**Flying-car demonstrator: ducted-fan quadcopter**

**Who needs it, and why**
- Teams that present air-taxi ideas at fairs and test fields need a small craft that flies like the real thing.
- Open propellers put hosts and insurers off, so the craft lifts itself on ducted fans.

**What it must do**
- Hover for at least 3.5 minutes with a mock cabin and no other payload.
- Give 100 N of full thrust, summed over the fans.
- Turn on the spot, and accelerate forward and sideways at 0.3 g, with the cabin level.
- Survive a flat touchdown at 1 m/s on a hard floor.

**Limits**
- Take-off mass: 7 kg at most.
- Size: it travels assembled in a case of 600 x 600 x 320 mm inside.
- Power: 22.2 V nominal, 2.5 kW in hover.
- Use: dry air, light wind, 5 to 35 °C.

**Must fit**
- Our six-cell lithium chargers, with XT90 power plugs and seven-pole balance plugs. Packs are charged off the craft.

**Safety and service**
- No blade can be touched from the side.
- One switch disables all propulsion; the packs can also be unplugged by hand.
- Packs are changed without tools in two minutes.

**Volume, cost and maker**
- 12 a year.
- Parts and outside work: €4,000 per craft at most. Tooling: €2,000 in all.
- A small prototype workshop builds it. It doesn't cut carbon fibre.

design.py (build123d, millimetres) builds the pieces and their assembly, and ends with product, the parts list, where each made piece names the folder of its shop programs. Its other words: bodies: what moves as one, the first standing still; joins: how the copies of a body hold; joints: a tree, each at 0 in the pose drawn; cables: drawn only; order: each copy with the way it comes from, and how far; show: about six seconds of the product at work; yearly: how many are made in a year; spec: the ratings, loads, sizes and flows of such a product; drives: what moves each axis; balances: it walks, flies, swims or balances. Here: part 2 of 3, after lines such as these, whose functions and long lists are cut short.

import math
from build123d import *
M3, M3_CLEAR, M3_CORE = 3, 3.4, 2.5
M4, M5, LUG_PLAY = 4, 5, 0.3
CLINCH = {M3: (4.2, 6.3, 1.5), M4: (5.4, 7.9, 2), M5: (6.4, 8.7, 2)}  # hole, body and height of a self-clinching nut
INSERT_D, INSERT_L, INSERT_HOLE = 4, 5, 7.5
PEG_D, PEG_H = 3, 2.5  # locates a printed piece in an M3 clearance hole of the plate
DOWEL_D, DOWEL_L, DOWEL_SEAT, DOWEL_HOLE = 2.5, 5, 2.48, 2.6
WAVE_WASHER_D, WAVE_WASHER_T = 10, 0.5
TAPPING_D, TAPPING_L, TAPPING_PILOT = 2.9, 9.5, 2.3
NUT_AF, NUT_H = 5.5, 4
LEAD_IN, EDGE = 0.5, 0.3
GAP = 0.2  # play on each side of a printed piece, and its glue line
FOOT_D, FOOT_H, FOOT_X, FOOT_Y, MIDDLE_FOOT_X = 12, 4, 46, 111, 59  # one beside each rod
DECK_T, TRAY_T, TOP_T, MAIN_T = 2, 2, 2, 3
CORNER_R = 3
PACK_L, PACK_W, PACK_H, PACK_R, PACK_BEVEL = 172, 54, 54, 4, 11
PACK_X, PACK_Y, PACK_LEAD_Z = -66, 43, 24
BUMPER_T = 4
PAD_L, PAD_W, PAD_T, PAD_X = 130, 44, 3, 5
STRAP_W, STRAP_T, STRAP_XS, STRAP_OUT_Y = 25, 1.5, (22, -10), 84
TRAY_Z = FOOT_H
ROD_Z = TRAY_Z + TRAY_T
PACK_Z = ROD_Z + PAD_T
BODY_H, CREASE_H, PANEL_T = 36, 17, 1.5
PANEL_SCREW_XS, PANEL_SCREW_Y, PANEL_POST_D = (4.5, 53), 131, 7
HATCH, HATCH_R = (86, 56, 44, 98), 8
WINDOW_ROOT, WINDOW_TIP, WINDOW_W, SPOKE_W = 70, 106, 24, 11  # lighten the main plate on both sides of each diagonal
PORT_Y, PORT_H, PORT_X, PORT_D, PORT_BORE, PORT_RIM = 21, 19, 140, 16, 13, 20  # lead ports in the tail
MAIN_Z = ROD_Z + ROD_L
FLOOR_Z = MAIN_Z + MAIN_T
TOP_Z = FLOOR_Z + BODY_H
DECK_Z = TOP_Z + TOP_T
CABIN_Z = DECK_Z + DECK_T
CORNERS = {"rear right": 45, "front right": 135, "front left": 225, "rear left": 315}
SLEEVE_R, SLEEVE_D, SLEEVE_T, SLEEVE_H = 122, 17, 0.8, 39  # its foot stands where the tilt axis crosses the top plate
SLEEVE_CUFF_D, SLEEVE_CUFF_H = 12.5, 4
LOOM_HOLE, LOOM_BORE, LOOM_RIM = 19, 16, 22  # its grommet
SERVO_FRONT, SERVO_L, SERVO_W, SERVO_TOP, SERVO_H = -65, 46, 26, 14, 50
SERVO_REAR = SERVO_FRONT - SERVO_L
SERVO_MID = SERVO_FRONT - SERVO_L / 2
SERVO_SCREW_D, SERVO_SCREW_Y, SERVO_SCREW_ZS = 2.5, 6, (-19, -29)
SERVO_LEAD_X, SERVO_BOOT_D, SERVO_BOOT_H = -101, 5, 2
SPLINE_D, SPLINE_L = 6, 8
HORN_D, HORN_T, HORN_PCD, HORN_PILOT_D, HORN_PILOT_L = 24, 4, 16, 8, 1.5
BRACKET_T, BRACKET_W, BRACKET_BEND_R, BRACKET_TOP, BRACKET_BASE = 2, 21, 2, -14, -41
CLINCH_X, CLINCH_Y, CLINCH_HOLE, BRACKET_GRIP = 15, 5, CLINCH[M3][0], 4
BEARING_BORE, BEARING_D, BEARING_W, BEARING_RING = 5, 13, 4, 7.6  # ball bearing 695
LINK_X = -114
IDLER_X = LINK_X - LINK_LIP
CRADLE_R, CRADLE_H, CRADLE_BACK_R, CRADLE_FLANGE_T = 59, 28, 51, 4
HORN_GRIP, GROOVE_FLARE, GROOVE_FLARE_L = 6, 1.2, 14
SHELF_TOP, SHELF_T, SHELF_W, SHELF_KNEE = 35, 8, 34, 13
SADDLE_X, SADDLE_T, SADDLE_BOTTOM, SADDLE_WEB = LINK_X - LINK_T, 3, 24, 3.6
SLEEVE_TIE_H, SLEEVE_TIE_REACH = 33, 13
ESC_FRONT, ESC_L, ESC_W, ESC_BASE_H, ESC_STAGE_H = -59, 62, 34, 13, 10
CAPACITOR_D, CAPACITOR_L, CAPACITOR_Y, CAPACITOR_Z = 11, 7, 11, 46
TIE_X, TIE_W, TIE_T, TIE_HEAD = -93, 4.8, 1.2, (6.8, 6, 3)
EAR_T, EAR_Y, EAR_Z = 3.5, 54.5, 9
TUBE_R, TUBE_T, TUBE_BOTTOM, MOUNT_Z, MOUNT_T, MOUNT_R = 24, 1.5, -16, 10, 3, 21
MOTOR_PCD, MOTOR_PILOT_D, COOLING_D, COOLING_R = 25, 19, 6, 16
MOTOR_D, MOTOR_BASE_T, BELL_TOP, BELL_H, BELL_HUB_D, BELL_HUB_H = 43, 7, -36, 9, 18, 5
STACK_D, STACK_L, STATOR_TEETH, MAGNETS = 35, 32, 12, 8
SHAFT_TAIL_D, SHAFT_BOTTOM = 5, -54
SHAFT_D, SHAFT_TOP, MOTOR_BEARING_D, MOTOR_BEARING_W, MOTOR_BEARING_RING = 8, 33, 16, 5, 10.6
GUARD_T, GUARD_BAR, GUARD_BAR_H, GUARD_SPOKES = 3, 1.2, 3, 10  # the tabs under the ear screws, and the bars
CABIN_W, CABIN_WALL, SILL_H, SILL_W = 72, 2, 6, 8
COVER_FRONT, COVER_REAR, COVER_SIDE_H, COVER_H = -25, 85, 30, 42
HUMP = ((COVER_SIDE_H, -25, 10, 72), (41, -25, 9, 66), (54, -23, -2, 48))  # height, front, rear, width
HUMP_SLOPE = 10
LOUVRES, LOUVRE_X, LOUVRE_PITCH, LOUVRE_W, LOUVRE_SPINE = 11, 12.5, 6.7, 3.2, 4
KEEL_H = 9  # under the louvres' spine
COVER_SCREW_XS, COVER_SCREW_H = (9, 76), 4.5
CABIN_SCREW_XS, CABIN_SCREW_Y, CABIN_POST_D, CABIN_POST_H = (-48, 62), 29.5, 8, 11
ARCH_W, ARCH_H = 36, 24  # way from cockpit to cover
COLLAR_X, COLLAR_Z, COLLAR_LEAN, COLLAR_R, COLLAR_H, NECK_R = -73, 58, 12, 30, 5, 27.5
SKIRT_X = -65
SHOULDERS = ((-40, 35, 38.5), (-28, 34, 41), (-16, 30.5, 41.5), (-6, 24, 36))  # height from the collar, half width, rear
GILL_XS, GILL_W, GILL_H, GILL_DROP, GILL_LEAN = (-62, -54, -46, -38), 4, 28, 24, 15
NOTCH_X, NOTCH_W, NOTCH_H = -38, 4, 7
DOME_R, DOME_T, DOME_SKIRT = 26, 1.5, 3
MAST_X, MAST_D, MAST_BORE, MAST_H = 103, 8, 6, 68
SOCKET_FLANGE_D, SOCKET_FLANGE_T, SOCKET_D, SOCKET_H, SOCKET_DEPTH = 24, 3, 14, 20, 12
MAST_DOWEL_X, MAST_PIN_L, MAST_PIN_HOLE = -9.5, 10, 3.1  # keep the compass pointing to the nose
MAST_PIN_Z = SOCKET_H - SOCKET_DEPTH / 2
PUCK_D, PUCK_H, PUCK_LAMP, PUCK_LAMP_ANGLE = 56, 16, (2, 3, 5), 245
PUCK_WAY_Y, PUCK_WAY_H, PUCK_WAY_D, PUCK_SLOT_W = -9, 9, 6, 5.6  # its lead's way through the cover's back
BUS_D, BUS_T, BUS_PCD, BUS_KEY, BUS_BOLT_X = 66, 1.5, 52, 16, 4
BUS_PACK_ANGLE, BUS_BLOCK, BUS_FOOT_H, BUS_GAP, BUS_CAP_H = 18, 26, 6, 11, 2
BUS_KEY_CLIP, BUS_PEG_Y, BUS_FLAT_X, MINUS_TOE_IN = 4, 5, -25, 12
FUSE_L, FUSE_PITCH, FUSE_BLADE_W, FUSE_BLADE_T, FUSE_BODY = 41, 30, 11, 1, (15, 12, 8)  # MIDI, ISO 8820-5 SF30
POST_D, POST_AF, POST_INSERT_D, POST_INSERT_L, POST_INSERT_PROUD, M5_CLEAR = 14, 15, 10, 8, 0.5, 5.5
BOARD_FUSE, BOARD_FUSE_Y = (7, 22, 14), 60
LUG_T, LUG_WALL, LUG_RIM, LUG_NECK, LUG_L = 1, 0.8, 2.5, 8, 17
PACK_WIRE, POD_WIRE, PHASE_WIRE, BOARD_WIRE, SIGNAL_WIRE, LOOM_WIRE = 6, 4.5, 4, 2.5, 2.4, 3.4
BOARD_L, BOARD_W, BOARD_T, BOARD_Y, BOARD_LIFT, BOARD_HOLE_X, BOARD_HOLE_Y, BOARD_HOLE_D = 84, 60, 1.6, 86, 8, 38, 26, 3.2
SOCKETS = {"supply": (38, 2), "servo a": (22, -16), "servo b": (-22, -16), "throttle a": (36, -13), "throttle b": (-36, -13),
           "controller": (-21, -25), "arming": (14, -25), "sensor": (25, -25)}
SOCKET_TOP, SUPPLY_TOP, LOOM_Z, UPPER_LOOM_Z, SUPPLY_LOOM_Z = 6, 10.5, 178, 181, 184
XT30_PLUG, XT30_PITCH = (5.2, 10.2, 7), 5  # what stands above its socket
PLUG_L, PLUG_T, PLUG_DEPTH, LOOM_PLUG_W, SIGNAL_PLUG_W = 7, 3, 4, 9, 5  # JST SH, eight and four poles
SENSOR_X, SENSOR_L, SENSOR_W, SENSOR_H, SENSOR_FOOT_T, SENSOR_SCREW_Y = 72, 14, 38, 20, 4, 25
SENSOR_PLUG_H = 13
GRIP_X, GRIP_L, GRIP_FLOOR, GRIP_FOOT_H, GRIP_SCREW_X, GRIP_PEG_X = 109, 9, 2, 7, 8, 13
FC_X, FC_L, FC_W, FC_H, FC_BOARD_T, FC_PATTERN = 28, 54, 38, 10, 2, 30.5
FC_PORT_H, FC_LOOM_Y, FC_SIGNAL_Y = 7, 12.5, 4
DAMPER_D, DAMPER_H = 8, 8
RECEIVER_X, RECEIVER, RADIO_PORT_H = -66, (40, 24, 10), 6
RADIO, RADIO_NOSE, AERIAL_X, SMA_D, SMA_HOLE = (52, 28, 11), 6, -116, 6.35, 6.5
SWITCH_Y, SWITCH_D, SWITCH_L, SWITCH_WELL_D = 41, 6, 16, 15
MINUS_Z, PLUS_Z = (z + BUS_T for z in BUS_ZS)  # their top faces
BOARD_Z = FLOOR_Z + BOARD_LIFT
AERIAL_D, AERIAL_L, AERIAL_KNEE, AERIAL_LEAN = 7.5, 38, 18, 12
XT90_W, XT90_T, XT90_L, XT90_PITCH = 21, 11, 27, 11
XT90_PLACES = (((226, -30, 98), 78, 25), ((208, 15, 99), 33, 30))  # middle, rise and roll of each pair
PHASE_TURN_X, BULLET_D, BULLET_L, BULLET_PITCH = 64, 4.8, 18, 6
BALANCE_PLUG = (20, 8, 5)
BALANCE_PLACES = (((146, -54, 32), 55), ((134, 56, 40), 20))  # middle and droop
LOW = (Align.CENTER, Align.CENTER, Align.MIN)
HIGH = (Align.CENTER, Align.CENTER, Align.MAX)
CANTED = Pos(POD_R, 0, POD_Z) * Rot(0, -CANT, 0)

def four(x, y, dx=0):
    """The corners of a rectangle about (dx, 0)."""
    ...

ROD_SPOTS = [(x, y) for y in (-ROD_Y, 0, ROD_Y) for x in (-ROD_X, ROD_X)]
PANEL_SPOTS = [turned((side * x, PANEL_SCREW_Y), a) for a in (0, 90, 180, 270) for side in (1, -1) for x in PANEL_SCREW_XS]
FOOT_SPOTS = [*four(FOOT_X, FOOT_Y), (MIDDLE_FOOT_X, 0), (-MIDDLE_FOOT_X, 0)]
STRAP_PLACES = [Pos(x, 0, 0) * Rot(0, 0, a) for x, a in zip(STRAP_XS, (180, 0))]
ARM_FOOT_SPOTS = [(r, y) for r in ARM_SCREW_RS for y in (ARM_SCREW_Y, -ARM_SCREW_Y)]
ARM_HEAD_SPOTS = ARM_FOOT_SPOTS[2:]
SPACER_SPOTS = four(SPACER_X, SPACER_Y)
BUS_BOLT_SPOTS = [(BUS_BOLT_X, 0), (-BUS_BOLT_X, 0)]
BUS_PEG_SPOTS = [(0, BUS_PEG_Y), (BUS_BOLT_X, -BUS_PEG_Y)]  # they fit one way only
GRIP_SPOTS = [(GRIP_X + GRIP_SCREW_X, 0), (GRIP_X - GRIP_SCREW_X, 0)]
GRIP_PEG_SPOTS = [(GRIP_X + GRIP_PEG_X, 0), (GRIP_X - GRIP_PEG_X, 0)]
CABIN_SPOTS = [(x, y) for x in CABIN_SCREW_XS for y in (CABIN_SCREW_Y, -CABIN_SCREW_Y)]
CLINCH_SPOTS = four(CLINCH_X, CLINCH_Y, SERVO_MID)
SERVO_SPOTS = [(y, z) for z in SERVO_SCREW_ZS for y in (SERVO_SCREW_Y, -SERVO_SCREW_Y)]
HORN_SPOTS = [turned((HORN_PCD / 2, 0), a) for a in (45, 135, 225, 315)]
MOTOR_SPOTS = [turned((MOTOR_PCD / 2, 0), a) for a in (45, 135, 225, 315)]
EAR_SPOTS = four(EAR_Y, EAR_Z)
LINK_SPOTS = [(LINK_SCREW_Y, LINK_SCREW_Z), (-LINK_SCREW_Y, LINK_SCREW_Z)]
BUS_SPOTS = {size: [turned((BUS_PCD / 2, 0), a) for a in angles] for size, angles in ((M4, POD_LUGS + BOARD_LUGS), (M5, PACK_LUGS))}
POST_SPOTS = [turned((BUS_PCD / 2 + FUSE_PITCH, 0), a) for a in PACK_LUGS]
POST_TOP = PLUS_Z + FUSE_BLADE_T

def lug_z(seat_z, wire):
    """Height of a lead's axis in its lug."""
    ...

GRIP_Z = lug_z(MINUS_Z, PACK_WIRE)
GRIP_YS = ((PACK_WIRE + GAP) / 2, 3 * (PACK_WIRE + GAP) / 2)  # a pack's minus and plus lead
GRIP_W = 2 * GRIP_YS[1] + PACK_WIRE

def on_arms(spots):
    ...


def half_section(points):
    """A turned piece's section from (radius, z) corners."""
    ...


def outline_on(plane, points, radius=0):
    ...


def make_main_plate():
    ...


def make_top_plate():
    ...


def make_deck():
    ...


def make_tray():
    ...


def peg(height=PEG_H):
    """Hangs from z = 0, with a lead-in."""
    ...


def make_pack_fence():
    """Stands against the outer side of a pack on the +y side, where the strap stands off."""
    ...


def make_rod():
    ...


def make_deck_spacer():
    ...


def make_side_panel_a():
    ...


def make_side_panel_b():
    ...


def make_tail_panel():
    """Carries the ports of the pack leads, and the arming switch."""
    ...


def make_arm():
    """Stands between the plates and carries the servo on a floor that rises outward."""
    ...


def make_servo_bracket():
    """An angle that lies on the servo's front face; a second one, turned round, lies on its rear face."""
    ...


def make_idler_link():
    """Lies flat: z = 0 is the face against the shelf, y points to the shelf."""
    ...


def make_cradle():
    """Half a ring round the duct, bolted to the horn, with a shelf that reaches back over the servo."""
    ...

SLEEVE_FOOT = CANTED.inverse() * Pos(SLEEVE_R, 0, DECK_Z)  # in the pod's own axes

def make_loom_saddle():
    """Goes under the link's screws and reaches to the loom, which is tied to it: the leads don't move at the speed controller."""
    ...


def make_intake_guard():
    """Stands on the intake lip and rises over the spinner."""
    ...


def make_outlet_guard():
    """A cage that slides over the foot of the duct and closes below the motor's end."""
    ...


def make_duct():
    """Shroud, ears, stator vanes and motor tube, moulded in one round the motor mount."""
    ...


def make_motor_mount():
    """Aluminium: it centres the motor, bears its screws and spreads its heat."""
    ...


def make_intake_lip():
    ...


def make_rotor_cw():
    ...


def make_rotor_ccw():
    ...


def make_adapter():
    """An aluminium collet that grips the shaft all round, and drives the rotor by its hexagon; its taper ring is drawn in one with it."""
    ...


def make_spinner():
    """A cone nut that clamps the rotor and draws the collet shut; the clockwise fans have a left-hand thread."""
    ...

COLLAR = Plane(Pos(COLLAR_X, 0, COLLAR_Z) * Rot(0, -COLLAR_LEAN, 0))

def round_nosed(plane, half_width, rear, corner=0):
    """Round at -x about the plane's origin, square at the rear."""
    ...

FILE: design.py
def make_cockpit():
    """The silver nose with its gills and collar, and the sill that the red cover stands on."""
    half, rear, crease = CABIN_W / 2, COVER_FRONT - GAP - SKIRT_X, COLLAR.offset(SHOULDERS[0][0])
    foot = Plane.XY.shift_origin((SKIRT_X, 0, 0))
    with BuildPart() as cockpit:
        extrude(round_nosed(foot, half, rear), COLLAR_Z)
        split(bisect_by=crease, keep=Keep.BOTTOM)
        loft([round_nosed(COLLAR.offset(h), w, r, 4) for h, w, r in SHOULDERS])
        with Locations(COLLAR.offset(SHOULDERS[2][0])):
            Cylinder(NECK_R, -SHOULDERS[2][0], align=LOW)
        with BuildPart(COLLAR) as collar:
            Cylinder(COLLAR_R, COLLAR_H)
            fillet(collar.edges().filter_by(GeomType.CIRCLE), 1.5)
        with BuildPart(mode=Mode.SUBTRACT):
            extrude(round_nosed(foot, half - CABIN_WALL - 1, rear - CABIN_WALL - 1), COLLAR_Z)
            split(bisect_by=crease, keep=Keep.BOTTOM)
            loft([round_nosed(COLLAR.offset(h - CABIN_WALL * (h == SHOULDERS[-1][0])), w - CABIN_WALL, r - CABIN_WALL, 2) for h, w, r in SHOULDERS])
        with Locations(COLLAR.offset(COLLAR_H / 2)):
            CounterBoreHole(DOME_R - 5, DOME_R + GAP, DOME_SKIRT, -SHOULDERS[2][0])
        with BuildSketch(Plane.XZ):
            with Locations(*[(x, COLLAR_Z - GILL_DROP + (x - COLLAR_X) * math.tan(math.radians(COLLAR_LEAN))) for x in GILL_XS]):
                SlotOverall(GILL_H, GILL_W, rotation=90 + GILL_LEAN)
            with Locations((NOTCH_X, 0)):
                Rectangle(NOTCH_W, 2 * NOTCH_H)
        extrude(amount=CABIN_W, both=True, mode=Mode.SUBTRACT)
        with BuildSketch():
            with Locations((COVER_FRONT - 1, 0)):
                Rectangle(COVER_REAR - COVER_FRONT + 1, CABIN_W, align=(Align.MIN, Align.CENTER))
                Rectangle(COVER_REAR - COVER_FRONT - 3, CABIN_W - 2 * SILL_W, align=(Align.MIN, Align.CENTER), mode=Mode.SUBTRACT)
        extrude(amount=SILL_H)
        with BuildSketch():
            with Locations(*CABIN_SPOTS):
                Circle(CABIN_POST_D / 2)
        extrude(amount=CABIN_POST_H)
        lug_y = half - CABIN_WALL - GAP
        with BuildSketch(Plane.XY.offset(SILL_H)):  # lugs inside the cover
            with Locations(*[(x, side * (lug_y - 3)) for x in COVER_SCREW_XS for side in (1, -1)]):
                Rectangle(10, 6)
        extrude(amount=2 * COVER_SCREW_H)
        chamfer(cockpit.faces().filter_by(Plane.XY).filter_by_position(Axis.Z, SILL_H + 2 * COVER_SCREW_H, SILL_H + 2 * COVER_SCREW_H + 0.1).edges(), LEAD_IN)
        with BuildSketch(Plane.XZ):
            with Locations(*[(x, SILL_H + COVER_SCREW_H) for x in COVER_SCREW_XS]):
                Circle(INSERT_D / 2)
        extrude(amount=half, both=True, mode=Mode.SUBTRACT)
        with Locations((COVER_FRONT, 0, 0)):
            Box(12, ARCH_W, ARCH_H, align=LOW, mode=Mode.SUBTRACT)
        with Locations(*[Pos(x, y) * Rot(180, 0, 0) for x, y in CABIN_SPOTS]):
            CounterSinkHole(TAPPING_PILOT / 2, TAPPING_PILOT / 2 + LEAD_IN, CABIN_POST_H, 90)
    return cockpit.part


def make_dome():
    inner = DOME_R - DOME_T
    with BuildPart() as dome:
        with BuildSketch(Plane.XZ):
            with BuildLine():
                Polyline((inner, DOME_SKIRT), (inner, 0), (DOME_R, 0), (DOME_R, DOME_SKIRT))
                CenterArc((0, DOME_SKIRT), DOME_R, 0, 90)
                CenterArc((0, DOME_SKIRT), inner, 0, 90)
                Line((0, DOME_SKIRT + inner), (0, DOME_SKIRT + DOME_R))
            make_face()
        revolve(axis=Axis.Z)
    return dome.part


def cover_body(inset):
    """The cover's outside, or the room in it."""
    half, length = CABIN_W / 2 - inset, COVER_REAR - COVER_FRONT - 2 * inset
    with BuildPart() as body:
        with BuildSketch(Plane.YZ.offset(COVER_FRONT + inset)) as section:
            Rectangle(2 * half, COVER_H - inset, align=(Align.CENTER, Align.MIN))
            fillet(section.vertices().group_by(Axis.Y)[-1], COVER_H - COVER_SIDE_H - inset)
        extrude(amount=length)
        rows = []
        for z, front, rear, width in HUMP:
            corners = [(front + inset, inset - width / 2), (rear - inset, inset - width / 2), (rear - inset, width / 2 - inset), (front + inset, width / 2 - inset)]
            rows.append(outline_on(Plane.XY.offset(z), corners))
        with BuildPart():
            loft(rows, ruled=True)
            split(bisect_by=Plane(Pos(HUMP[-1][1], 0, HUMP[-1][0] - inset - LEAD_IN) * Rot(0, HUMP_SLOPE, 0)), keep=Keep.BOTTOM)
    return body.part


def make_vented_cover():
    with BuildPart() as cover:
        add(cover_body(0))
        add(cover_body(CABIN_WALL), mode=Mode.SUBTRACT)
        with BuildSketch(Plane.XY.offset(COVER_SIDE_H - 1)):
            with Locations(*[(LOUVRE_X + k * LOUVRE_PITCH, side * (LOUVRE_SPINE + CABIN_W) / 2) for k in range(LOUVRES) for side in (1, -1)]):
                Rectangle(LOUVRE_W, CABIN_W)
        extrude(amount=COVER_H, mode=Mode.SUBTRACT)
        with Locations((COVER_REAR - 1, 0, COVER_H - 1)):
            Box(COVER_REAR - LOUVRE_X + LOUVRE_W, LOUVRE_SPINE - 1, KEEL_H, align=(Align.MAX, Align.CENTER, Align.MAX))
        with Locations((COVER_FRONT, 0, 0)):
            Box(3 * CABIN_WALL, ARCH_W, ARCH_H - SILL_H, align=LOW, mode=Mode.SUBTRACT)
        with Locations(Plane.XZ):
            with Locations(*[(x, COVER_SCREW_H) for x in COVER_SCREW_XS]):
                Hole(M3_CLEAR / 2)
        with BuildSketch(Plane.YZ.offset(COVER_REAR)):  # open below, so that the cover lifts off the puck's lead and its grommet
            with Locations((PUCK_WAY_Y, PUCK_WAY_H)):
                Circle(PUCK_WAY_D / 2)
                Rectangle(PUCK_SLOT_W, PUCK_WAY_H, align=(Align.CENTER, Align.MAX))
        extrude(amount=-CABIN_WALL, mode=Mode.SUBTRACT)
    return cover.part


SOCKET_BORE = MAST_D + 0.1


def make_mast_socket():
    with BuildPart() as socket:
        profile = [(0, 0), (SOCKET_FLANGE_D / 2, 0), (SOCKET_FLANGE_D / 2, SOCKET_FLANGE_T), (SOCKET_D / 2 + 1, SOCKET_FLANGE_T), (SOCKET_D / 2, SOCKET_FLANGE_T + 1),
                   (SOCKET_D / 2, SOCKET_H - LEAD_IN), (SOCKET_D / 2 - LEAD_IN, SOCKET_H), (0, SOCKET_H)]
        revolve(half_section(profile), Axis.Z)
        with Locations((0, 0, SOCKET_H)):
            CounterSinkHole(SOCKET_BORE / 2, SOCKET_BORE / 2 + EDGE, SOCKET_DEPTH, 90)
            Hole(M3 / 2)
        with Locations(Pos(SOCKET_D / 2, 0, MAST_PIN_Z) * Rot(0, 90, 0)):
            Hole(M3 / 2, SOCKET_D / 2)
        with Locations((MAST_DOWEL_X, 0, SOCKET_FLANGE_T)):
            Hole(DOWEL_SEAT / 2, SOCKET_FLANGE_T)
    return socket.part


MAST_L = MAST_H - 2 * (SOCKET_H - SOCKET_DEPTH)
MAST_PIN_TIP = math.sqrt((MAST_BORE / 2) ** 2 - (M3 / 2 - LEAD_IN) ** 2)  # where the rim of a set screw's tip meets the far wall
MAST_PIN_ZS = (SOCKET_DEPTH / 2, MAST_L - SOCKET_DEPTH / 2)


def make_mast():
    """At each end a set screw passes the near wall, which clocks the tube, and presses the far wall into the socket."""
    with BuildPart() as mast:
        with BuildSketch():
            Circle(MAST_D / 2)
            Circle(MAST_BORE / 2, mode=Mode.SUBTRACT)
        extrude(amount=MAST_L)
        with Locations(*[Pos(MAST_D / 2, 0, z) * Rot(0, 90, 0) for z in MAST_PIN_ZS]):
            Hole(MAST_PIN_HOLE / 2, MAST_D / 2)
    return mast.part


# ================================================================ power bus, boards and pads
def bus_key(play, radius):
    """A square with one corner clipped, so that a plate goes on one way only."""
    half = BUS_KEY / 2 + play
    return outline_on(Plane.XY, [(half, half), (BUS_KEY_CLIP - half, half), (-half, half - BUS_KEY_CLIP), (-half, -half), (half, -half)], radius)


def make_bus_plate():
    with BuildPart() as plate:
        with BuildSketch():
            Circle(BUS_D / 2)
            split(bisect_by=Plane.YZ.offset(BUS_FLAT_X))
            add(bus_key(GAP, 1), mode=Mode.SUBTRACT)
            for size, spots in BUS_SPOTS.items():
                with Locations(*spots):
                    Circle(CLINCH[size][0] / 2, mode=Mode.SUBTRACT)
        extrude(amount=BUS_T)
    return plate.part


def insulator(height):
    """Its pegs stand in what lies below; its key takes a bus plate, and the pegs of the next."""
    top = height + BUS_T - GAP
    with BuildPart() as block:
        with BuildSketch():
            RectangleRounded(BUS_BLOCK, BUS_BLOCK, 6)
        extrude(amount=height)
        extrude(bus_key(0, 1.5), top)
        chamfer(block.faces().sort_by(Axis.Z)[-1].edges(), LEAD_IN)
        with Locations(*BUS_PEG_SPOTS):
            add(peg())
        with Locations(*[(x, y, top) for x, y in BUS_PEG_SPOTS]):
            Hole(M3_CLEAR / 2, PEG_H + LEAD_IN)
        with Locations(*BUS_BOLT_SPOTS):
            Hole(M3_CLEAR / 2)
    return block.part


def make_bus_foot():
    return insulator(BUS_FOOT_H)


def make_bus_insulator():
    return insulator(BUS_GAP)


def make_bus_cap():
    with BuildPart() as cap:
        with BuildSketch():
            RectangleRounded(BUS_BLOCK, BUS_BLOCK, 6)
            with Locations(*BUS_BOLT_SPOTS):
                Circle(M3_CLEAR / 2, mode=Mode.SUBTRACT)
        extrude(amount=BUS_CAP_H)
        with Locations(*BUS_PEG_SPOTS):
            add(peg())
    return cap.part


def make_cord_grip():
    """A tie draws the four pack leads into its grooves, each plus close beside its minus, so that a pull on a plug doesn't reach the lugs."""
    height = GRIP_Z - FLOOR_Z
    with BuildPart() as grip:
        with BuildSketch(Plane.YZ):
            Rectangle(GRIP_W, height - PACK_WIRE / 3, align=(Align.CENTER, Align.MIN))
            with Locations(*[(side * y, height) for y in GRIP_YS for side in (1, -1)]):
                Circle(PACK_WIRE / 2, mode=Mode.SUBTRACT)
        extrude(amount=GRIP_L / 2, both=True)
        with BuildSketch():
            SlotCenterToCenter(2 * GRIP_PEG_X - 2, PANEL_POST_D)
        extrude(amount=GRIP_FOOT_H)
        Box(TIE_W + 2 * LEAD_IN, GRIP_W, GRIP_FLOOR, align=LOW, mode=Mode.SUBTRACT)  # the tie's way
        with Locations(*[(x - GRIP_X, y) for x, y in GRIP_PEG_SPOTS]):
            add(peg())
        with Locations(*[Pos(x - GRIP_X, y) * Rot(180, 0, 0) for x, y in GRIP_SPOTS]):
            CounterSinkHole(TAPPING_PILOT / 2, TAPPING_PILOT / 2 + LEAD_IN, GRIP_FOOT_H, 90)
    return grip.part


def make_side_board():
    """Two servo regulators, a 5 V regulator and the arming gate that stops the fans and the servos of one side."""
    with BuildPart() as board:
        with BuildSketch():
            RectangleRounded(BOARD_L, BOARD_W, CORNER_R)
            with Locations(*four(BOARD_HOLE_X, BOARD_HOLE_Y)):
                Circle(BOARD_HOLE_D / 2, mode=Mode.SUBTRACT)
        extrude(amount=BOARD_T)
    return board.part


def make_pack_pad():
    with BuildPart() as pad:
        with BuildSketch():
            RectangleRounded(PAD_L, PAD_W, HATCH_R)
        extrude(amount=PAD_T)
    return pad.part


# ================================================================ bought: the fan unit's motor
STATOR_BOTTOM = BELL_TOP + 0.5
MOTOR_BEARING_ZS = (STATOR_BOTTOM, MOUNT_Z + 2 - MOTOR_BEARING_W)


def make_motor_stator():
    base = MOUNT_Z - MOTOR_BASE_T
    with BuildPart() as stator:
        tube = MOTOR_PILOT_D / 2
        revolve(half_section([(0, STATOR_BOTTOM), (tube, STATOR_BOTTOM), (tube, base), (MOTOR_D / 2, base), (MOTOR_D / 2, MOUNT_Z), (tube, MOUNT_Z),
                              (tube, MOUNT_Z + 2), (0, MOUNT_Z + 2)]), Axis.Z)
        with BuildSketch(Plane.XY.offset(base - 3 - STACK_L)):
            Circle(STACK_D / 2)
            with PolarLocations(STACK_D / 2, STATOR_TEETH):
                Rectangle(14, 1.5, mode=Mode.SUBTRACT)
        extrude(amount=STACK_L)
        Cylinder(MOTOR_BEARING_D / 2 - 1, 4 * STACK_L, mode=Mode.SUBTRACT)
        with Locations(*[(0, 0, z) for z in MOTOR_BEARING_ZS]):
            Cylinder(MOTOR_BEARING_D / 2, MOTOR_BEARING_W, align=LOW, mode=Mode.SUBTRACT)
        with Locations((0, 0, MOUNT_Z)):
            with Locations(*MOTOR_SPOTS):
                Hole(M3 / 2, MOTOR_BASE_T)
            with PolarLocations(COOLING_R, 3, 90, 270):
                Hole(COOLING_D / 2, MOTOR_BASE_T)
    return stator.part


def make_motor_can():
    length = MOUNT_Z - MOTOR_BASE_T - 1 - BELL_TOP
    with BuildPart() as can:
        with BuildSketch(Plane.XY.offset(BELL_TOP)):
            Circle(MOTOR_D / 2)
            Circle(MOTOR_D / 2 - 1.5, mode=Mode.SUBTRACT)
        extrude(amount=length)
        with BuildSketch(Plane.XY.offset(BELL_TOP + length - 2 - STACK_L)):  # magnets
            Circle(MOTOR_D / 2 - 1)
            Circle(STACK_D / 2 + LEAD_IN, mode=Mode.SUBTRACT)
            with PolarLocations(STACK_D / 2, MAGNETS):
                Rectangle(10, 2, mode=Mode.SUBTRACT)
        extrude(amount=STACK_L)
    return can.part


def make_motor_end_bell():
    low, r, hub = BELL_TOP - BELL_H, MOTOR_D / 2, BELL_HUB_D / 2
    with BuildPart() as bell:
        profile = [(SHAFT_D / 2, low - BELL_HUB_H), (hub - 2, low - BELL_HUB_H), (hub, low - BELL_HUB_H + 2), (hub, low), (r - 1, low), (r, low + 1), (r, BELL_TOP), (r - 1.5, BELL_TOP),
                   (r - 1.5, BELL_TOP + 2), (r - 3, BELL_TOP + 2), (r - 3, low + 3), (MOTOR_BEARING_RING / 2, low + 3), (MOTOR_BEARING_RING / 2, STATOR_BOTTOM), (SHAFT_D / 2, STATOR_BOTTOM)]
        revolve(half_section(profile), Axis.Z)
        with Locations((0, 0, low + 3)):
            with PolarLocations(hub + 5, 6):
                Hole(3.5, 3)
    return bell.part


def make_motor_shaft():
    with BuildPart() as shaft:
        for d, bottom in ((SHAFT_TAIL_D, SHAFT_BOTTOM), (SHAFT_D, BELL_TOP - BELL_H - BELL_HUB_H)):
            with Locations((0, 0, bottom)):
                Cylinder(d / 2, SHAFT_TOP - bottom, align=LOW)
        ends = shaft.edges().filter_by(GeomType.CIRCLE).sort_by(Axis.Z)
        chamfer([ends[0], ends[-1]], EDGE)
    return shaft.part


def ring(bore, outside, height):
    with BuildPart() as part:
        with BuildSketch():
            Circle(outside / 2)
            Circle(bore / 2, mode=Mode.SUBTRACT)
        extrude(amount=height)
    return part.part


def make_motor_inner_ring():
    return ring(SHAFT_D, MOTOR_BEARING_RING, MOTOR_BEARING_W)


def make_motor_outer_ring():
    return ring(MOTOR_BEARING_RING + 0.2, MOTOR_BEARING_D, MOTOR_BEARING_W)


def make_inner_ring():
    return ring(BEARING_BORE, BEARING_RING, BEARING_W)


def make_outer_ring():
    return ring(BEARING_RING + 0.2, BEARING_D, BEARING_W)


# ================================================================ bought: servo and speed controller
def make_servo_case():
    with BuildPart() as case:
        with BuildSketch(Plane.YZ.offset(SERVO_REAR)):
            with Locations((0, SERVO_TOP - SERVO_H / 2)):
                RectangleRounded(SERVO_W, SERVO_H, CORNER_R)
        extrude(amount=SERVO_L)
        with Locations((SERVO_LEAD_X, 0, SERVO_TOP)):
            Cylinder(SERVO_BOOT_D / 2, SERVO_BOOT_H, align=LOW)  # grips the lead
        with Locations(Pos(SERVO_REAR, 0, 0) * Rot(0, -90, 0)):
            Cylinder(BEARING_RING / 2, SERVO_REAR - IDLER_X, align=LOW)
            Cylinder(BEARING_BORE / 2, SERVO_REAR - IDLER_X + BEARING_W - GAP, align=LOW)
        with Locations(Pos(IDLER_X - BEARING_W, 0, 0) * Rot(0, -90, 0)):
            Hole(M3 / 2, 8)
        with Locations(Plane.YZ.offset(SERVO_FRONT)):
            Hole(SPLINE_D / 2 + 0.02, SPLINE_L)
        with Locations(*[Pos(x, y, z) * Rot(0, turn, 0) for x, turn in ((SERVO_FRONT, 90), (SERVO_REAR, -90)) for y, z in SERVO_SPOTS]):
            Hole(SERVO_SCREW_D / 2, 6)
    return case.part


def make_servo_output():
    with BuildPart() as output:
        with Locations(Plane.YZ.offset(-CRADLE_R)):
            Cylinder(HORN_PILOT_D / 2, HORN_PILOT_L, align=LOW)
            Cylinder(HORN_D / 2, HORN_T, align=HIGH)
            Cylinder(HORN_PILOT_D / 2 + 1, -CRADLE_R - SERVO_FRONT - 0.1, align=HIGH)
            Cylinder(SPLINE_D / 2, -CRADLE_R - SERVO_FRONT + SPLINE_L - 0.1, align=HIGH)
            with Locations(*HORN_SPOTS):
                Hole(M3 / 2, HORN_T)
    return output.part


def make_controller_base():
    """Control board and input capacitors, in white shrink sleeve."""
    with BuildPart() as base:
        with Locations((ESC_FRONT - ESC_L / 2, 0, SHELF_TOP)):
            Box(ESC_L, ESC_W, ESC_BASE_H, align=LOW)
        fillet(base.edges().filter_by(Axis.Z), 4)
        with Locations(*[Pos(ESC_FRONT - ESC_L, y, CAPACITOR_Z) * Rot(0, -90, 0) for y in (CAPACITOR_Y, -CAPACITOR_Y)]):
            Cylinder(CAPACITOR_D / 2, CAPACITOR_L, align=LOW)
        fillet(base.faces().group_by(Axis.X)[0].edges(), 1.5)
    return base.part


def make_controller_stage():
    """Power stage under its finned heat sink."""
    low = SHELF_TOP + ESC_BASE_H
    with BuildPart() as stage:
        with Locations((ESC_FRONT - ESC_L / 2, 0, low)):
            Box(ESC_L, ESC_W, ESC_STAGE_H, align=LOW)
        top = stage.faces().sort_by(Axis.Z)[-1]
        chamfer(top.edges().filter_by(Axis.Y), 4)
        with BuildSketch(Plane.XY.offset(low + ESC_STAGE_H)):
            with Locations((ESC_FRONT - ESC_L / 2, 0)):
                with GridLocations(0, 4, 1, 7):
                    Rectangle(ESC_L, 1.4)
        extrude(amount=-2, mode=Mode.SUBTRACT)
    return stage.part


def cable_tie(width, height):
    """Drawn round a bundle, with its head at +z."""
    with BuildPart() as tie:
        with BuildSketch(Plane.YZ):
            RectangleRounded(width + 2 * TIE_T, height + 2 * TIE_T, TIE_T)
            Rectangle(width, height, mode=Mode.SUBTRACT)
        extrude(amount=TIE_W / 2, both=True)
        with Locations((0, TIE_HEAD[1] / 2 + 1 - width / 2, height / 2 + TIE_T)):
            Box(*TIE_HEAD, align=LOW)
    return tie.part


SHELF_BUNDLE_H = SHELF_T + ESC_BASE_H + ESC_STAGE_H
GRIP_BUNDLE_H = GRIP_Z + PACK_WIRE / 2 - FLOOR_Z - GRIP_FLOOR
LEAD_BUNDLE_H = MAIN_T + BULLET_D


def make_shelf_tie():
    return cable_tie(ESC_W, SHELF_BUNDLE_H)


def make_grip_tie():
    return cable_tie(GRIP_W, GRIP_BUNDLE_H)


def make_lead_tie():
    """Holds a pod's supply pair on a spoke of the main plate, so that nothing tugs at the connectors."""
    return cable_tie(SPOKE_W, LEAD_BUNDLE_H)


def make_sleeve_tie():
    """Round the loom's sleeve, and through the saddle's web at +x."""
    with BuildPart() as tie:
        for grow, mode in ((TIE_T, Mode.ADD), (0, Mode.SUBTRACT)):
            with BuildSketch():
                Circle(SLEEVE_D / 2 + grow)
                Rectangle(SLEEVE_TIE_REACH + grow, SLEEVE_D / 2 + 2 * grow, align=(Align.MIN, Align.CENTER))
            extrude(amount=TIE_W / 2, both=True, mode=mode)
        with Locations(Pos(0, -SLEEVE_D / 2 - TIE_T / 2, 0) * Rot(90, 0, 90)):
            Box(*TIE_HEAD, align=LOW)
    return tie.part


def grommet(hole, bore, rim, sheet):
    """A rubber grommet whose groove takes a sheet that stands on z = 0."""
    with BuildPart() as part:
        under = [(bore / 2, -1.5), (hole / 2, -1.5), (rim / 2, -0.5), (rim / 2, 0), (hole / 2, 0)]
        revolve(half_section([*under, (hole / 2, sheet), (rim / 2, sheet), (rim / 2, sheet + 1.5), (bore / 2, sheet + 1.5)]), Axis.Z)
    return part.part


def make_loom_sleeve():
    """Braid that tilts with the pod; its cuff stays in the middle of the top plate's grommet."""
    outside = [(SLEEVE_CUFF_D / 2, 0), (SLEEVE_CUFF_D / 2, SLEEVE_CUFF_H), (SLEEVE_D / 2, 3 * SLEEVE_CUFF_H), (SLEEVE_D / 2, SLEEVE_H)]
    with BuildPart() as sleeve:
        revolve(half_section([*outside, *[(r - SLEEVE_T, z) for r, z in outside[::-1]]]), Axis.Z)
    return sleeve.part


def make_loom_grommet():
    return grommet(LOOM_HOLE, LOOM_BORE, LOOM_RIM, TOP_T)


def make_port_grommet():
    return grommet(PORT_D, PORT_BORE, PORT_RIM - 1, PANEL_T)


def make_puck_grommet():
    return grommet(PUCK_WAY_D, LOOM_WIRE + 0.6, PUCK_WAY_D + 2, CABIN_WALL)


# ================================================================ bought: packs and plugs
def make_pack():
    with BuildPart() as pack:
        with BuildSketch(Plane.YZ.offset(BUMPER_T)):
            with Locations((0, PACK_H / 2)):
                RectangleRounded(PACK_W, PACK_H, PACK_R)
        extrude(amount=PACK_L - BUMPER_T)
        with BuildSketch(Plane.XZ) as side:
            Rectangle(PACK_L, PACK_H + 2, align=(Align.MIN, Align.CENTER))
            chamfer(side.vertices().group_by(Axis.X)[-1], PACK_BEVEL + 1)
        extrude(side.sketch.moved(Pos(0, 0, PACK_H / 2)), PACK_W, both=True, mode=Mode.INTERSECT)
    return pack.part


def make_pack_bumper():
    with BuildPart() as bumper:
        with BuildSketch(Plane.YZ):
            with Locations((0, PACK_H / 2)):
                RectangleRounded(PACK_W, PACK_H, PACK_R)
        extrude(amount=BUMPER_T)
        chamfer(bumper.faces().sort_by(Axis.X)[0].edges(), 2)
        with BuildSketch(Plane.YZ):
            with Locations((0, PACK_H / 2)):
                RectangleRounded(PACK_W - 18, PACK_H - 18, 6)
        extrude(amount=1.5, mode=Mode.SUBTRACT)
    return bumper.part


def make_strap():
    """Goes round a pack on the +y side and through two slots of the tray."""
    inner, outer, top = PACK_Y - PACK_W / 2, PACK_Y + PACK_W / 2, PACK_Z + PACK_H
    with BuildPart() as strap:
        with BuildSketch(Plane.YZ, mode=Mode.PRIVATE) as way:
            Polygon((inner, TRAY_Z), (STRAP_OUT_Y, TRAY_Z), (STRAP_OUT_Y, PACK_Z + 12), (outer, top), (inner, top), align=None)
            fillet(way.vertices().group_by(Axis.Y)[-1], PACK_R)
        extrude(offset(way.sketch, STRAP_T, mode=Mode.PRIVATE), STRAP_W / 2, both=True)
        extrude(way.sketch, STRAP_W / 2, both=True, mode=Mode.SUBTRACT)
        with Locations((0, STRAP_OUT_Y + STRAP_T, PACK_Z + 8)):
            Box(STRAP_W + 4, 2, 8, align=(Align.CENTER, Align.MIN, Align.CENTER))  # the buckle and its eye
            Box(STRAP_W - 4, 2, 3, align=(Align.CENTER, Align.MIN, Align.CENTER), mode=Mode.SUBTRACT)
    return strap.part


def xt90_half(male):
    """Mates at z = 0; the lead sheath tapers toward +z."""
    with BuildPart() as half:
        rows = []
        for z, shrink in ((0, 0), (XT90_L - 8, 0), (XT90_L, 1)):
            w, t = XT90_W / 2 - shrink, XT90_T / 2 - shrink
            rows.append(outline_on(Plane.XY.offset(z), [(-t, -w), (t, -w), (t, w - 2), (t - 2, w), (2 - t, w), (-t, w - 2)]))
        loft(rows, ruled=True)
        with Locations(*[(side * XT90_T / 2, 0, z) for side in (1, -1) for z in (3, 6, 9)]):  # grip grooves
            Box(0.8, XT90_W - 7, 1.2, mode=Mode.SUBTRACT)
        with GridLocations(0, XT90_PITCH, 1, 2):
            if male:
                Cylinder(2.25, 10, align=HIGH)
            else:
                Cylinder(2.25, 11, align=LOW, mode=Mode.SUBTRACT)
    return half.part


def make_xt90_plug():
    return xt90_half(True)


def make_xt90_socket():
    return xt90_half(False)


def make_bullet():
    """A mated pair of 4 mm bullet connectors in shrink sleeve."""
    with BuildPart() as bullet:
        Cylinder(BULLET_D / 2, BULLET_L)
        chamfer(bullet.edges().filter_by(GeomType.CIRCLE), EDGE)
    return bullet.part


def make_balance_plug():
    with BuildPart() as plug:
        Box(BALANCE_PLUG[0], BALANCE_PLUG[2], BALANCE_PLUG[1])
        with Locations((0, -BALANCE_PLUG[2] / 2, 0)):
            with GridLocations(15, 0, 2, 1):
                Box(1, 1.6, BALANCE_PLUG[1])
    return plug.part


def lug(wire, size):
    """Ring lug with a sleeved barrel, which points to +x."""
    r = wire / 2 + LUG_WALL
    with BuildPart() as part:
        with BuildSketch():
            Circle(size / 2 + LUG_RIM)
            Rectangle(LUG_NECK + 2, wire, align=(Align.MIN, Align.CENTER))
            Circle((size + LUG_PLAY) / 2, mode=Mode.SUBTRACT)
        extrude(amount=LUG_T)
        with Locations(Pos(LUG_NECK, 0, lug_z(0, wire)) * Rot(0, 90, 0)):
            Cylinder(r, LUG_L - LUG_NECK, align=LOW)
    return part.part


def make_pack_lug():
    return lug(PACK_WIRE, M5)


def make_pod_lug():
    return lug(POD_WIRE, M4)


def make_board_lug():
    return lug(BOARD_WIRE, M4)


def make_fuse():
    with BuildPart() as fuse:
        with BuildSketch():
            SlotOverall(FUSE_L, FUSE_BLADE_W)
            with GridLocations(FUSE_PITCH, 0, 2, 1):
                Circle((M5 + LUG_PLAY) / 2, mode=Mode.SUBTRACT)
        extrude(amount=FUSE_BLADE_T)
        with Locations((0, 0, FUSE_BLADE_T / 2)):
            Box(*FUSE_BODY)
    return fuse.part


POST_H = PLUS_Z - FLOOR_Z


def make_fuse_post():
    """A standoff insulator of glass-filled thermoset, with a steel insert moulded into each end."""
    with BuildPart() as post:
        with BuildSketch(Plane.XY.offset(POST_H / 2)):
            RegularPolygon(POST_AF / 2, 6, major_radius=False)
        extrude(amount=POST_H / 4, both=True)
        with Locations((0, 0, POST_H / 2)):
            Cylinder(POST_D / 2, POST_H - 2 * POST_INSERT_PROUD)
        with Locations(Plane.XY.offset(POST_H), -Plane.XY):
            Hole(POST_INSERT_D / 2, POST_INSERT_L)
    return post.part


def make_post_insert():
    """Stands proud of the insulator, so that the screw clamps metal only."""
    return threaded_insert(M5, POST_INSERT_D, POST_INSERT_L)


def make_board_fuse():
    with BuildPart() as holder:
        Box(*BOARD_FUSE)
        fillet(holder.edges().filter_by(Axis.X), 2)
    return holder.part


def make_board_plug():
    with BuildPart() as plug:
        Box(*XT30_PLUG, align=LOW)
        chamfer(plug.edges().filter_by(Axis.Z).group_by(Axis.Y)[0], 1.5)
    return plug.part


def signal_plug(width):
    """Its socket's mouth is at x = 0 and its lead leaves toward +x; two clipped edges key it."""
    with BuildPart() as plug:
        with Locations((-PLUG_DEPTH, 0, 0)):
            Box(PLUG_L, width, PLUG_T, align=(Align.MIN, Align.CENTER, Align.CENTER))
        chamfer(plug.edges().filter_by(Axis.X).group_by(Axis.Z)[-1], 0.8)
    return plug.part


def make_loom_plug():
    return signal_plug(LOOM_PLUG_W)


def make_signal_plug():
    return signal_plug(SIGNAL_PLUG_W)


# ================================================================ bought: avionics
FC_LOOM_PORTS = [*[Pos(-FC_L / 2, y, FC_PORT_H) * Rot(0, 0, 180) for y in (FC_LOOM_Y, -FC_LOOM_Y)], Pos(FC_L / 2, PUCK_WAY_Y, FC_PORT_H)]  # two side boards, puck
FC_SIGNAL_PORTS = [Pos(-FC_L / 2, y, FC_PORT_H) * Rot(0, 0, 180) for y in (-FC_SIGNAL_Y, FC_SIGNAL_Y)]  # receiver, radio
RECEIVER_PORT = Pos(RECEIVER[0] / 2, -FC_SIGNAL_Y, RADIO_PORT_H)
RADIO_PORT = Pos(RADIO[0] - RADIO_NOSE, FC_SIGNAL_Y, RADIO_PORT_H)
SENSOR_PORT = Pos(0, SENSOR_W / 2, SENSOR_PLUG_H) * Rot(0, 0, 90)


def make_current_sensor():
    with BuildPart() as sensor:
        Box(SENSOR_L, SENSOR_W, SENSOR_H, align=LOW)
        fillet(sensor.edges().filter_by(Axis.X).group_by(Axis.Z)[-1], CORNER_R)
        with BuildSketch():
            SlotCenterToCenter(2 * SENSOR_SCREW_Y, 10, rotation=90)
            with GridLocations(0, 2 * SENSOR_SCREW_Y, 1, 2):
                Circle(M3_CLEAR / 2, mode=Mode.SUBTRACT)
        extrude(amount=SENSOR_FOOT_T)
        with BuildSketch(Plane.YZ):
            with Locations((0, GRIP_Z - FLOOR_Z)):
                SlotOverall(28, PACK_WIRE + 3)
        extrude(amount=SENSOR_L, both=True, mode=Mode.SUBTRACT)
        add(SENSOR_PORT * make_signal_plug(), mode=Mode.SUBTRACT)
    return sensor.part


def make_flight_controller():
    with BuildPart() as fc:
        with BuildSketch():
            RectangleRounded(FC_L, FC_W, 2)
            with GridLocations(FC_PATTERN, FC_PATTERN, 2, 2):  # 30.5 mm square, M3
                Circle(M3_CLEAR / 2, mode=Mode.SUBTRACT)
        extrude(amount=FC_BOARD_T)
        with BuildSketch():
            Rectangle(22, 22)
            with GridLocations(FC_L - 7, 0, 2, 1):
                Rectangle(7, FC_W - 2)
        extrude(amount=FC_H)
        for ports, plug in ((FC_LOOM_PORTS, make_loom_plug()), (FC_SIGNAL_PORTS, make_signal_plug())):
            with Locations(*ports):
                add(plug, mode=Mode.SUBTRACT)
    return fc.part


def make_damper():
    with BuildPart() as damper:
        Cylinder(DAMPER_D / 2, DAMPER_H, align=LOW)
        Cylinder(M3 / 2, DECK_T + NUT_H + 1, align=HIGH)
        with Locations((0, 0, DAMPER_H)):
            Hole(M3 / 2, 5)
    return damper.part


def make_receiver():
    with BuildPart() as receiver:
        Box(*RECEIVER, align=LOW)
        chamfer(receiver.faces().sort_by(Axis.Z)[-1].edges(), 1)
        add(RECEIVER_PORT * make_signal_plug(), mode=Mode.SUBTRACT)
    return receiver.part


def make_telemetry_radio():
    with BuildPart() as radio:
        with Locations((RADIO[0] / 2 - RADIO_NOSE, 0, 0)):
            Box(*RADIO, align=LOW)
        chamfer(radio.faces().sort_by(Axis.Z)[-1].edges(), 1)
        Cylinder(SMA_D / 2, MAIN_T + 6, align=HIGH)
        add(RADIO_PORT * make_signal_plug(), mode=Mode.SUBTRACT)
    return radio.part


def make_aerial():
    with BuildPart() as aerial:
        Cylinder(AERIAL_D / 2 + 1, AERIAL_KNEE - 6, align=HIGH)
        Cylinder(AERIAL_D / 2 - 0.5, AERIAL_KNEE, align=HIGH)
        with Locations(Pos(0, 0, -AERIAL_KNEE) * Rot(0, -AERIAL_LEAN, 0)):
            Sphere(AERIAL_D / 2 + 0.5)
            Cylinder(AERIAL_D / 2, AERIAL_L, align=HIGH)
        fillet(aerial.edges().filter_by(GeomType.CIRCLE).sort_by(Axis.Z)[0], 2.5)
        Hole(SMA_D / 2, 7)
    return aerial.part


def make_satellite_puck():
    with BuildPart() as puck:
        with BuildSketch(Plane.XZ):
            with BuildLine():
                Polyline((PUCK_D / 2 - 10, PUCK_H), (0, PUCK_H), (0, 0), (PUCK_D / 2 - 8, 0))
                RadiusArc((PUCK_D / 2 - 8, 0), (PUCK_D / 2, PUCK_H / 2 - 1), -10)
                RadiusArc((PUCK_D / 2, PUCK_H / 2 - 1), (PUCK_D / 2 - 10, PUCK_H), -12)
            make_face()
        revolve(axis=Axis.Z)
        with Locations(Pos(PUCK_D / 2 - 3, 0, PUCK_H / 2 - 1) * Rot(0, 90, 0)):
            Cylinder(3, 8, align=LOW)
        with Locations(Rot(0, 0, PUCK_LAMP_ANGLE) * Pos(PUCK_D / 2 - LEAD_IN, 0, PUCK_H / 2 - 1)):
            Box(*PUCK_LAMP)
        with Locations((MAST_DOWEL_X, 0, 0)):
            Cylinder(DOWEL_HOLE / 2, DOWEL_L / 2, align=LOW, mode=Mode.SUBTRACT)  # index hole
    return puck.part


def make_arming_switch():
    with BuildPart() as switch:
        Box(13, 12, SWITCH_L - 5, align=HIGH)
        with GridLocations(6, 5, 2, 2):
            Box(2, 0.8, SWITCH_L, align=HIGH)
        Cylinder(SWITCH_D / 2, 8, align=LOW)
        with Locations(Pos(0, 0, 6) * Rot(0, 8, 0)):
            Cone(1.2, 1.6, 11, align=LOW)
    return switch.part


# ================================================================ bought: fasteners
def screw(d, length, head_d, head_h, key, domed):
    with BuildPart() as part:
        Cylinder(head_d / 2, head_h, align=LOW)
        if domed:
            fillet(part.edges().sort_by(Axis.Z)[-1], head_h - 0.3)
        Cylinder(d / 2, length, align=HIGH)
        with BuildSketch(Plane.XY.offset(head_h)):
            RegularPolygon(key / 2, 6, major_radius=False)
        extrude(amount=-0.6 * head_h, mode=Mode.SUBTRACT)
    return part.part


def button_screw(length, d=M3):
    return screw(d, length, *{2.5: (4.7, 1.4, 1.5), M3: (5.7, 1.65, 2), M4: (7.6, 2.2, 2.5), M5: (9.5, 2.75, 3)}[d], True)


def cap_screw(length):
    return screw(M3, length, 5.5, 3, 2.5, False)


def make_idler_screw():
    return screw(M3, 6, 6.9, 1.65, 2, True)

def make_tapping_screw():
    with BuildPart() as part:
        revolve(half_section([(0, -TAPPING_L), (0.3, -TAPPING_L), (TAPPING_D / 2, 2.3 - TAPPING_L), (TAPPING_D / 2, 0), (2.75, 0), (2.75, 1.3), (1.8, 2.4), (0, 2.4)]), Axis.Z)
        with Locations((0, 0, 2.4)):
            with PolarLocations(0, 2, angular_range=180):
                Box(3, 0.7, 1.3, align=HIGH, mode=Mode.SUBTRACT)
    return part.part


def make_set_screw():
    with BuildPart() as part:
        Cylinder(M3 / 2, MAST_PIN_L, align=HIGH)
        chamfer(part.edges().sort_by(Axis.Z)[0], LEAD_IN)
        with BuildSketch():
            RegularPolygon(0.75, 6, major_radius=False)
        extrude(amount=-1.5, mode=Mode.SUBTRACT)
    return part.part


def make_dowel():
    with BuildPart() as dowel:
        Cylinder(DOWEL_D / 2, DOWEL_L, align=LOW)
        chamfer(dowel.edges().filter_by(GeomType.CIRCLE), EDGE)
    return dowel.part


def make_wave_washer():
    return ring(M5 + LUG_PLAY, WAVE_WASHER_D, WAVE_WASHER_T)


def make_lock_nut():
    with BuildPart() as nut:
        with BuildSketch():
            RegularPolygon(NUT_AF / 2, 6, major_radius=False)
        extrude(amount=2.4)
        Cylinder(2.5, NUT_H, align=LOW)
        Hole(M3 / 2)
    return nut.part


def make_switch_nut():
    with BuildPart() as nut:
        with BuildSketch():
            RegularPolygon(5, 6, major_radius=False)
            Circle(SWITCH_D / 2, mode=Mode.SUBTRACT)
        extrude(amount=3)
    return nut.part


def threaded_insert(size, outside, length):
    with BuildPart() as insert:
        Cylinder(outside / 2, length, align=HIGH)
        Hole(size / 2)
    return insert.part


def clinch_nut(size):
    hole, body, height = CLINCH[size]
    with BuildPart() as nut:
        Cylinder(body / 2, height, align=LOW)
        Cylinder(hole / 2, 0.9, align=HIGH)
        Hole(size / 2)
    return nut.part


def make_board_standoff():
    with BuildPart() as standoff:
        with BuildSketch():
            RegularPolygon(NUT_AF / 2, 6, major_radius=False)
            Circle(M3 / 2, mode=Mode.SUBTRACT)
        extrude(amount=BOARD_LIFT)
    return standoff.part


def make_foot():
    with BuildPart() as foot:
        Cone(FOOT_D / 2 - 1, FOOT_D / 2, FOOT_H, align=HIGH)
    return foot.part


# ================================================================ places
ARMS = [Rot(0, 0, a) for a in CORNERS.values()]
PODS = [arm * CANTED for arm in ARMS]
BOARDS = [Rot(0, 0, a) * Pos(0, BOARD_Y, BOARD_Z) for a in (0, 180)]
XT90S = [Pos(*at) * Rot(0, 90 - rise, 0) * Rot(0, 0, roll) for at, rise, roll in XT90_PLACES]
BALANCES = [Pos(*at) * Rot(0, droop, 0) for at, droop in BALANCE_PLACES]
PACKS = [Pos(PACK_X, side * PACK_Y, PACK_Z) for side in (-1, 1)]
FLIP, OUTWARD, INWARD = Rot(180, 0, 0), Rot(0, 90, 0), Rot(0, -90, 0)
SWITCH = Pos(PORT_X, SWITCH_Y, FLOOR_Z + PORT_H) * OUTWARD
CONTROLLER, RECEIVER_AT, RADIO_AT, SENSOR_AT = Pos(FC_X, 0, CABIN_Z + DAMPER_H), Pos(RECEIVER_X, 0, CABIN_Z), Pos(AERIAL_X, 0, FLOOR_Z), Pos(SENSOR_X, 0, FLOOR_Z)
LOOM_PLUGS = [CONTROLLER * port for port in FC_LOOM_PORTS]
SIGNAL_PLUGS = [*[CONTROLLER * port for port in FC_SIGNAL_PORTS], RECEIVER_AT * RECEIVER_PORT, RADIO_AT * RADIO_PORT, SENSOR_AT * SENSOR_PORT]
BOARD_PLUGS = [board * Pos(*SOCKETS["supply"], BOARD_T + SUPPLY_TOP) for board in BOARDS]
MAST_SOCKETS = [Pos(MAST_X, 0, CABIN_Z), Pos(MAST_X, 0, CABIN_Z + MAST_H) * FLIP]
MINUS_LUGS = [Pos(x, y, MINUS_Z) * Rot(0, 0, -math.copysign(MINUS_TOE_IN, y)) for x, y in BUS_SPOTS[M5]]
PLUS_LUGS = [Pos(x, y, POST_TOP) for x, y in POST_SPOTS]
POD_LEAD_Z = FLOOR_Z + BULLET_D / 2 + GAP
PHASES = (-1, 0, 1)


def above(spots, z):
    return [Pos(x, y, z) for x, y in spots]


def below(spots, z):
    return [Pos(x, y, z) * FLIP for x, y in spots]


def facing(spots, x, way):
    return [Pos(x, y, z) * way for y, z in spots]


def in_pods(places):
    return [pod * place for pod in PODS for place in places]


def lug_places(angles):
    return [Rot(0, 0, a) * Pos(BUS_PCD / 2, 0, z) for z in (MINUS_Z, PLUS_Z) for a in angles]


def cover_screw_places(y):
    return [Pos(x, side * y, CABIN_Z + SILL_H + COVER_SCREW_H) * Rot(-90 * side, 0, 0) for side in (1, -1) for x in COVER_SCREW_XS]


if __name__ == "__main__":
    arm, bracket, link, cradle = make_arm(), make_servo_bracket(), make_idler_link(), make_cradle()
    duct, lip, rotor_cw, rotor_ccw, adapter, spinner = make_duct(), make_intake_lip(), make_rotor_cw(), make_rotor_ccw(), make_adapter(), make_spinner()
    mount, stator, can, bell, shaft = make_motor_mount(), make_motor_stator(), make_motor_can(), make_motor_end_bell(), make_motor_shaft()
    inner_ring, outer_ring, motor_inner_ring, motor_outer_ring = make_inner_ring(), make_outer_ring(), make_motor_inner_ring(), make_motor_outer_ring()
    saddle, sleeve_tie, lead_tie, loom_grommet, fence = make_loom_saddle(), make_sleeve_tie(), make_lead_tie(), make_loom_grommet(), make_pack_fence()
    post, post_insert, wave_washer, dowel = make_fuse_post(), make_post_insert(), make_wave_washer(), make_dowel()
    intake_guard, outlet_guard = make_intake_guard(), make_outlet_guard()
    board_fuse, board_plug, loom_plug, small_plug = make_board_fuse(), make_board_plug(), make_loom_plug(), make_signal_plug()
    servo_case, servo_output, esc_base, esc_stage, tie = make_servo_case(), make_servo_output(), make_controller_base(), make_controller_stage(), make_shelf_tie()
    panel_a, panel_b, rod, spacer, mast_socket = make_side_panel_a(), make_side_panel_b(), make_rod(), make_deck_spacer(), make_mast_socket()
    bus_plate, fuse, board, standoff, damper = make_bus_plate(), make_fuse(), make_side_board(), make_board_standoff(), make_damper()
    pack, bumper, pad, strap, foot = make_pack(), make_pack_bumper(), make_pack_pad(), make_strap(), make_foot()
    xt90_plug, xt90_socket, balance_plug, bullet = make_xt90_plug(), make_xt90_socket(), make_balance_plug(), make_bullet()
    pack_lug, pod_lug, board_lug, sleeve, port_grommet = make_pack_lug(), make_pod_lug(), make_board_lug(), make_loom_sleeve(), make_port_grommet()
    tapping, set_screw, nut, idler_screw = make_tapping_screw(), make_set_screw(), make_lock_nut(), make_idler_screw()
    insert = threaded_insert(M3, INSERT_D, INSERT_L)
    clinch = {size: clinch_nut(size) for size in CLINCH}
    button = {length: button_screw(length) for length in (5, 6, 8, 10, 12, 25)}
    cap = {length: cap_screw(length) for length in (8, 10, 30)}
    servo_screw, lug_screw, terminal_screw, fuse_screw = button_screw(6, SERVO_SCREW_D), button_screw(5, M4), button_screw(5, M5), button_screw(8, M5)
    assembly = Compound(children=[
        Pos(0, 0, MAIN_Z) * make_main_plate(),  # Main plate-1
        Pos(0, 0, TOP_Z) * make_top_plate(),  # Top plate-1
        Pos(0, 0, DECK_Z) * make_deck(),  # Deck-1
        Pos(0, 0, TRAY_Z) * make_tray(),  # Tray-1
        *[Pos(0, 0, FLOOR_Z) * Rot(0, 0, a) * panel_a for a in (90, 180, 270)],  # Side panel A
        *[Pos(0, 0, FLOOR_Z) * Rot(0, 0, a) * panel_b for a in (90, 180, 270)],  # Side panel B
        Pos(0, 0, FLOOR_Z) * make_tail_panel(),  # Tail panel-1
        *[p * port_grommet for p in facing([(y, FLOOR_Z + PORT_H) for y in (-PORT_Y, PORT_Y)], PORT_X, OUTWARD)],  # Port grommet
        *[p * tapping for p in below(PANEL_SPOTS, MAIN_Z) + above(PANEL_SPOTS, DECK_Z)],  # Panel screw
        *[Pos(0, 0, FLOOR_Z) * place * arm for place in ARMS],  # Arm
        *[p * insert for p in below(on_arms(ARM_FOOT_SPOTS), FLOOR_Z) + above(on_arms(ARM_HEAD_SPOTS), TOP_Z)],  # Arm insert
        *[p * button[8] for p in below(on_arms(ARM_FOOT_SPOTS), MAIN_Z) + above(on_arms(ARM_HEAD_SPOTS), DECK_Z)],  # Arm screw
        *[p * loom_grommet for p in above(on_arms([(SLEEVE_R, 0)]), TOP_Z)],  # Loom grommet
        *[p * SLEEVE_FOOT * sleeve for p in PODS],  # Loom sleeve
        *[p * saddle for p in PODS],  # Loom saddle
        *[p * SLEEVE_FOOT * Pos(0, 0, SLEEVE_TIE_H) * sleeve_tie for p in PODS],  # Sleeve tie
        *[p * rod for p in above(ROD_SPOTS, ROD_Z)],  # Rod
        *[p * button[10] for p in above(ROD_SPOTS, FLOOR_Z) + below(ROD_SPOTS, TRAY_Z)],  # Rod screw
        *[p * spacer for p in above(SPACER_SPOTS, FLOOR_Z)],  # Deck spacer
        *[p * button[10] for p in below(SPACER_SPOTS, MAIN_Z) + above(SPACER_SPOTS, CABIN_Z)],  # Deck screw
        *[p * foot for p in above(FOOT_SPOTS, TRAY_Z)],  # Foot
        *[Pos(PAD_X, side * PACK_Y, ROD_Z) * pad for side in (-1, 1)],  # Pack pad
        *[p * pack for p in PACKS],  # Pack
        *[p * bumper for p in PACKS],  # Pack bumper
        *[p * Pos(0, 0, ROD_Z) * fence for p in STRAP_PLACES],  # Pack fence
        *[p * strap for p in STRAP_PLACES],  # Strap
        *[p * xt90_plug for p in XT90S],  # Power plug
        *[p * Rot(0, 180, 0) * xt90_socket for p in XT90S],  # Power socket
        *[p * balance_plug for p in BALANCES],  # Balance plug
        *[p * servo_case for p in PODS],  # Servo case
        *[p * servo_output for p in PODS],  # Servo output
        *[p * bracket for p in in_pods([Pos(), Pos(2 * SERVO_MID, 0, 0) * Rot(0, 0, 180)])],  # Servo bracket
        *[p * clinch[M3] for p in in_pods(above(CLINCH_SPOTS, BRACKET_BASE + BRACKET_T))],  # Clinch nut
        *[p * cap[8] for p in in_pods(below(CLINCH_SPOTS, BRACKET_BASE - BRACKET_GRIP))],  # Bracket screw
        *[p * servo_screw for p in in_pods(facing(SERVO_SPOTS, SERVO_FRONT + BRACKET_T, OUTWARD) + facing(SERVO_SPOTS, SERVO_REAR - BRACKET_T, INWARD))],  # Servo screw
        *[p * cradle for p in PODS],  # Cradle
        *[p * cap[10] for p in in_pods(facing(HORN_SPOTS, HORN_GRIP - CRADLE_R, OUTWARD))],  # Horn screw
        *[p * Pos(LINK_X, 0, 0) * INWARD * Rot(0, 0, -90) * link for p in PODS],  # Idler link
        *[p * insert for p in in_pods(facing(LINK_SPOTS, LINK_X, INWARD))],  # Link insert
        *[p * button[12] for p in in_pods(facing(LINK_SPOTS, SADDLE_X - SADDLE_T, INWARD))],  # Link screw
        *[p * Pos(IDLER_X, 0, 0) * INWARD * inner_ring for p in PODS],  # Idler inner ring
        *[p * Pos(IDLER_X, 0, 0) * INWARD * outer_ring for p in PODS],  # Idler outer ring
        *[p * Pos(IDLER_X - BEARING_W, 0, 0) * INWARD * idler_screw for p in PODS],  # Idler screw
        *[p * duct for p in PODS],  # Duct
        *[p * lip for p in PODS],  # Intake lip
        *[p * intake_guard for p in PODS],  # Intake guard
        *[p * outlet_guard for p in PODS],  # Outlet guard
        *[p * button[25] for p in in_pods(facing(EAR_SPOTS, EAR_T + GUARD_T, OUTWARD))],  # Ear screw
        *[p * insert for p in in_pods(facing(EAR_SPOTS, 0, OUTWARD))],  # Ear insert
        *[p * mount for p in PODS],  # Motor mount
        *[p * stator for p in PODS],  # Motor stator
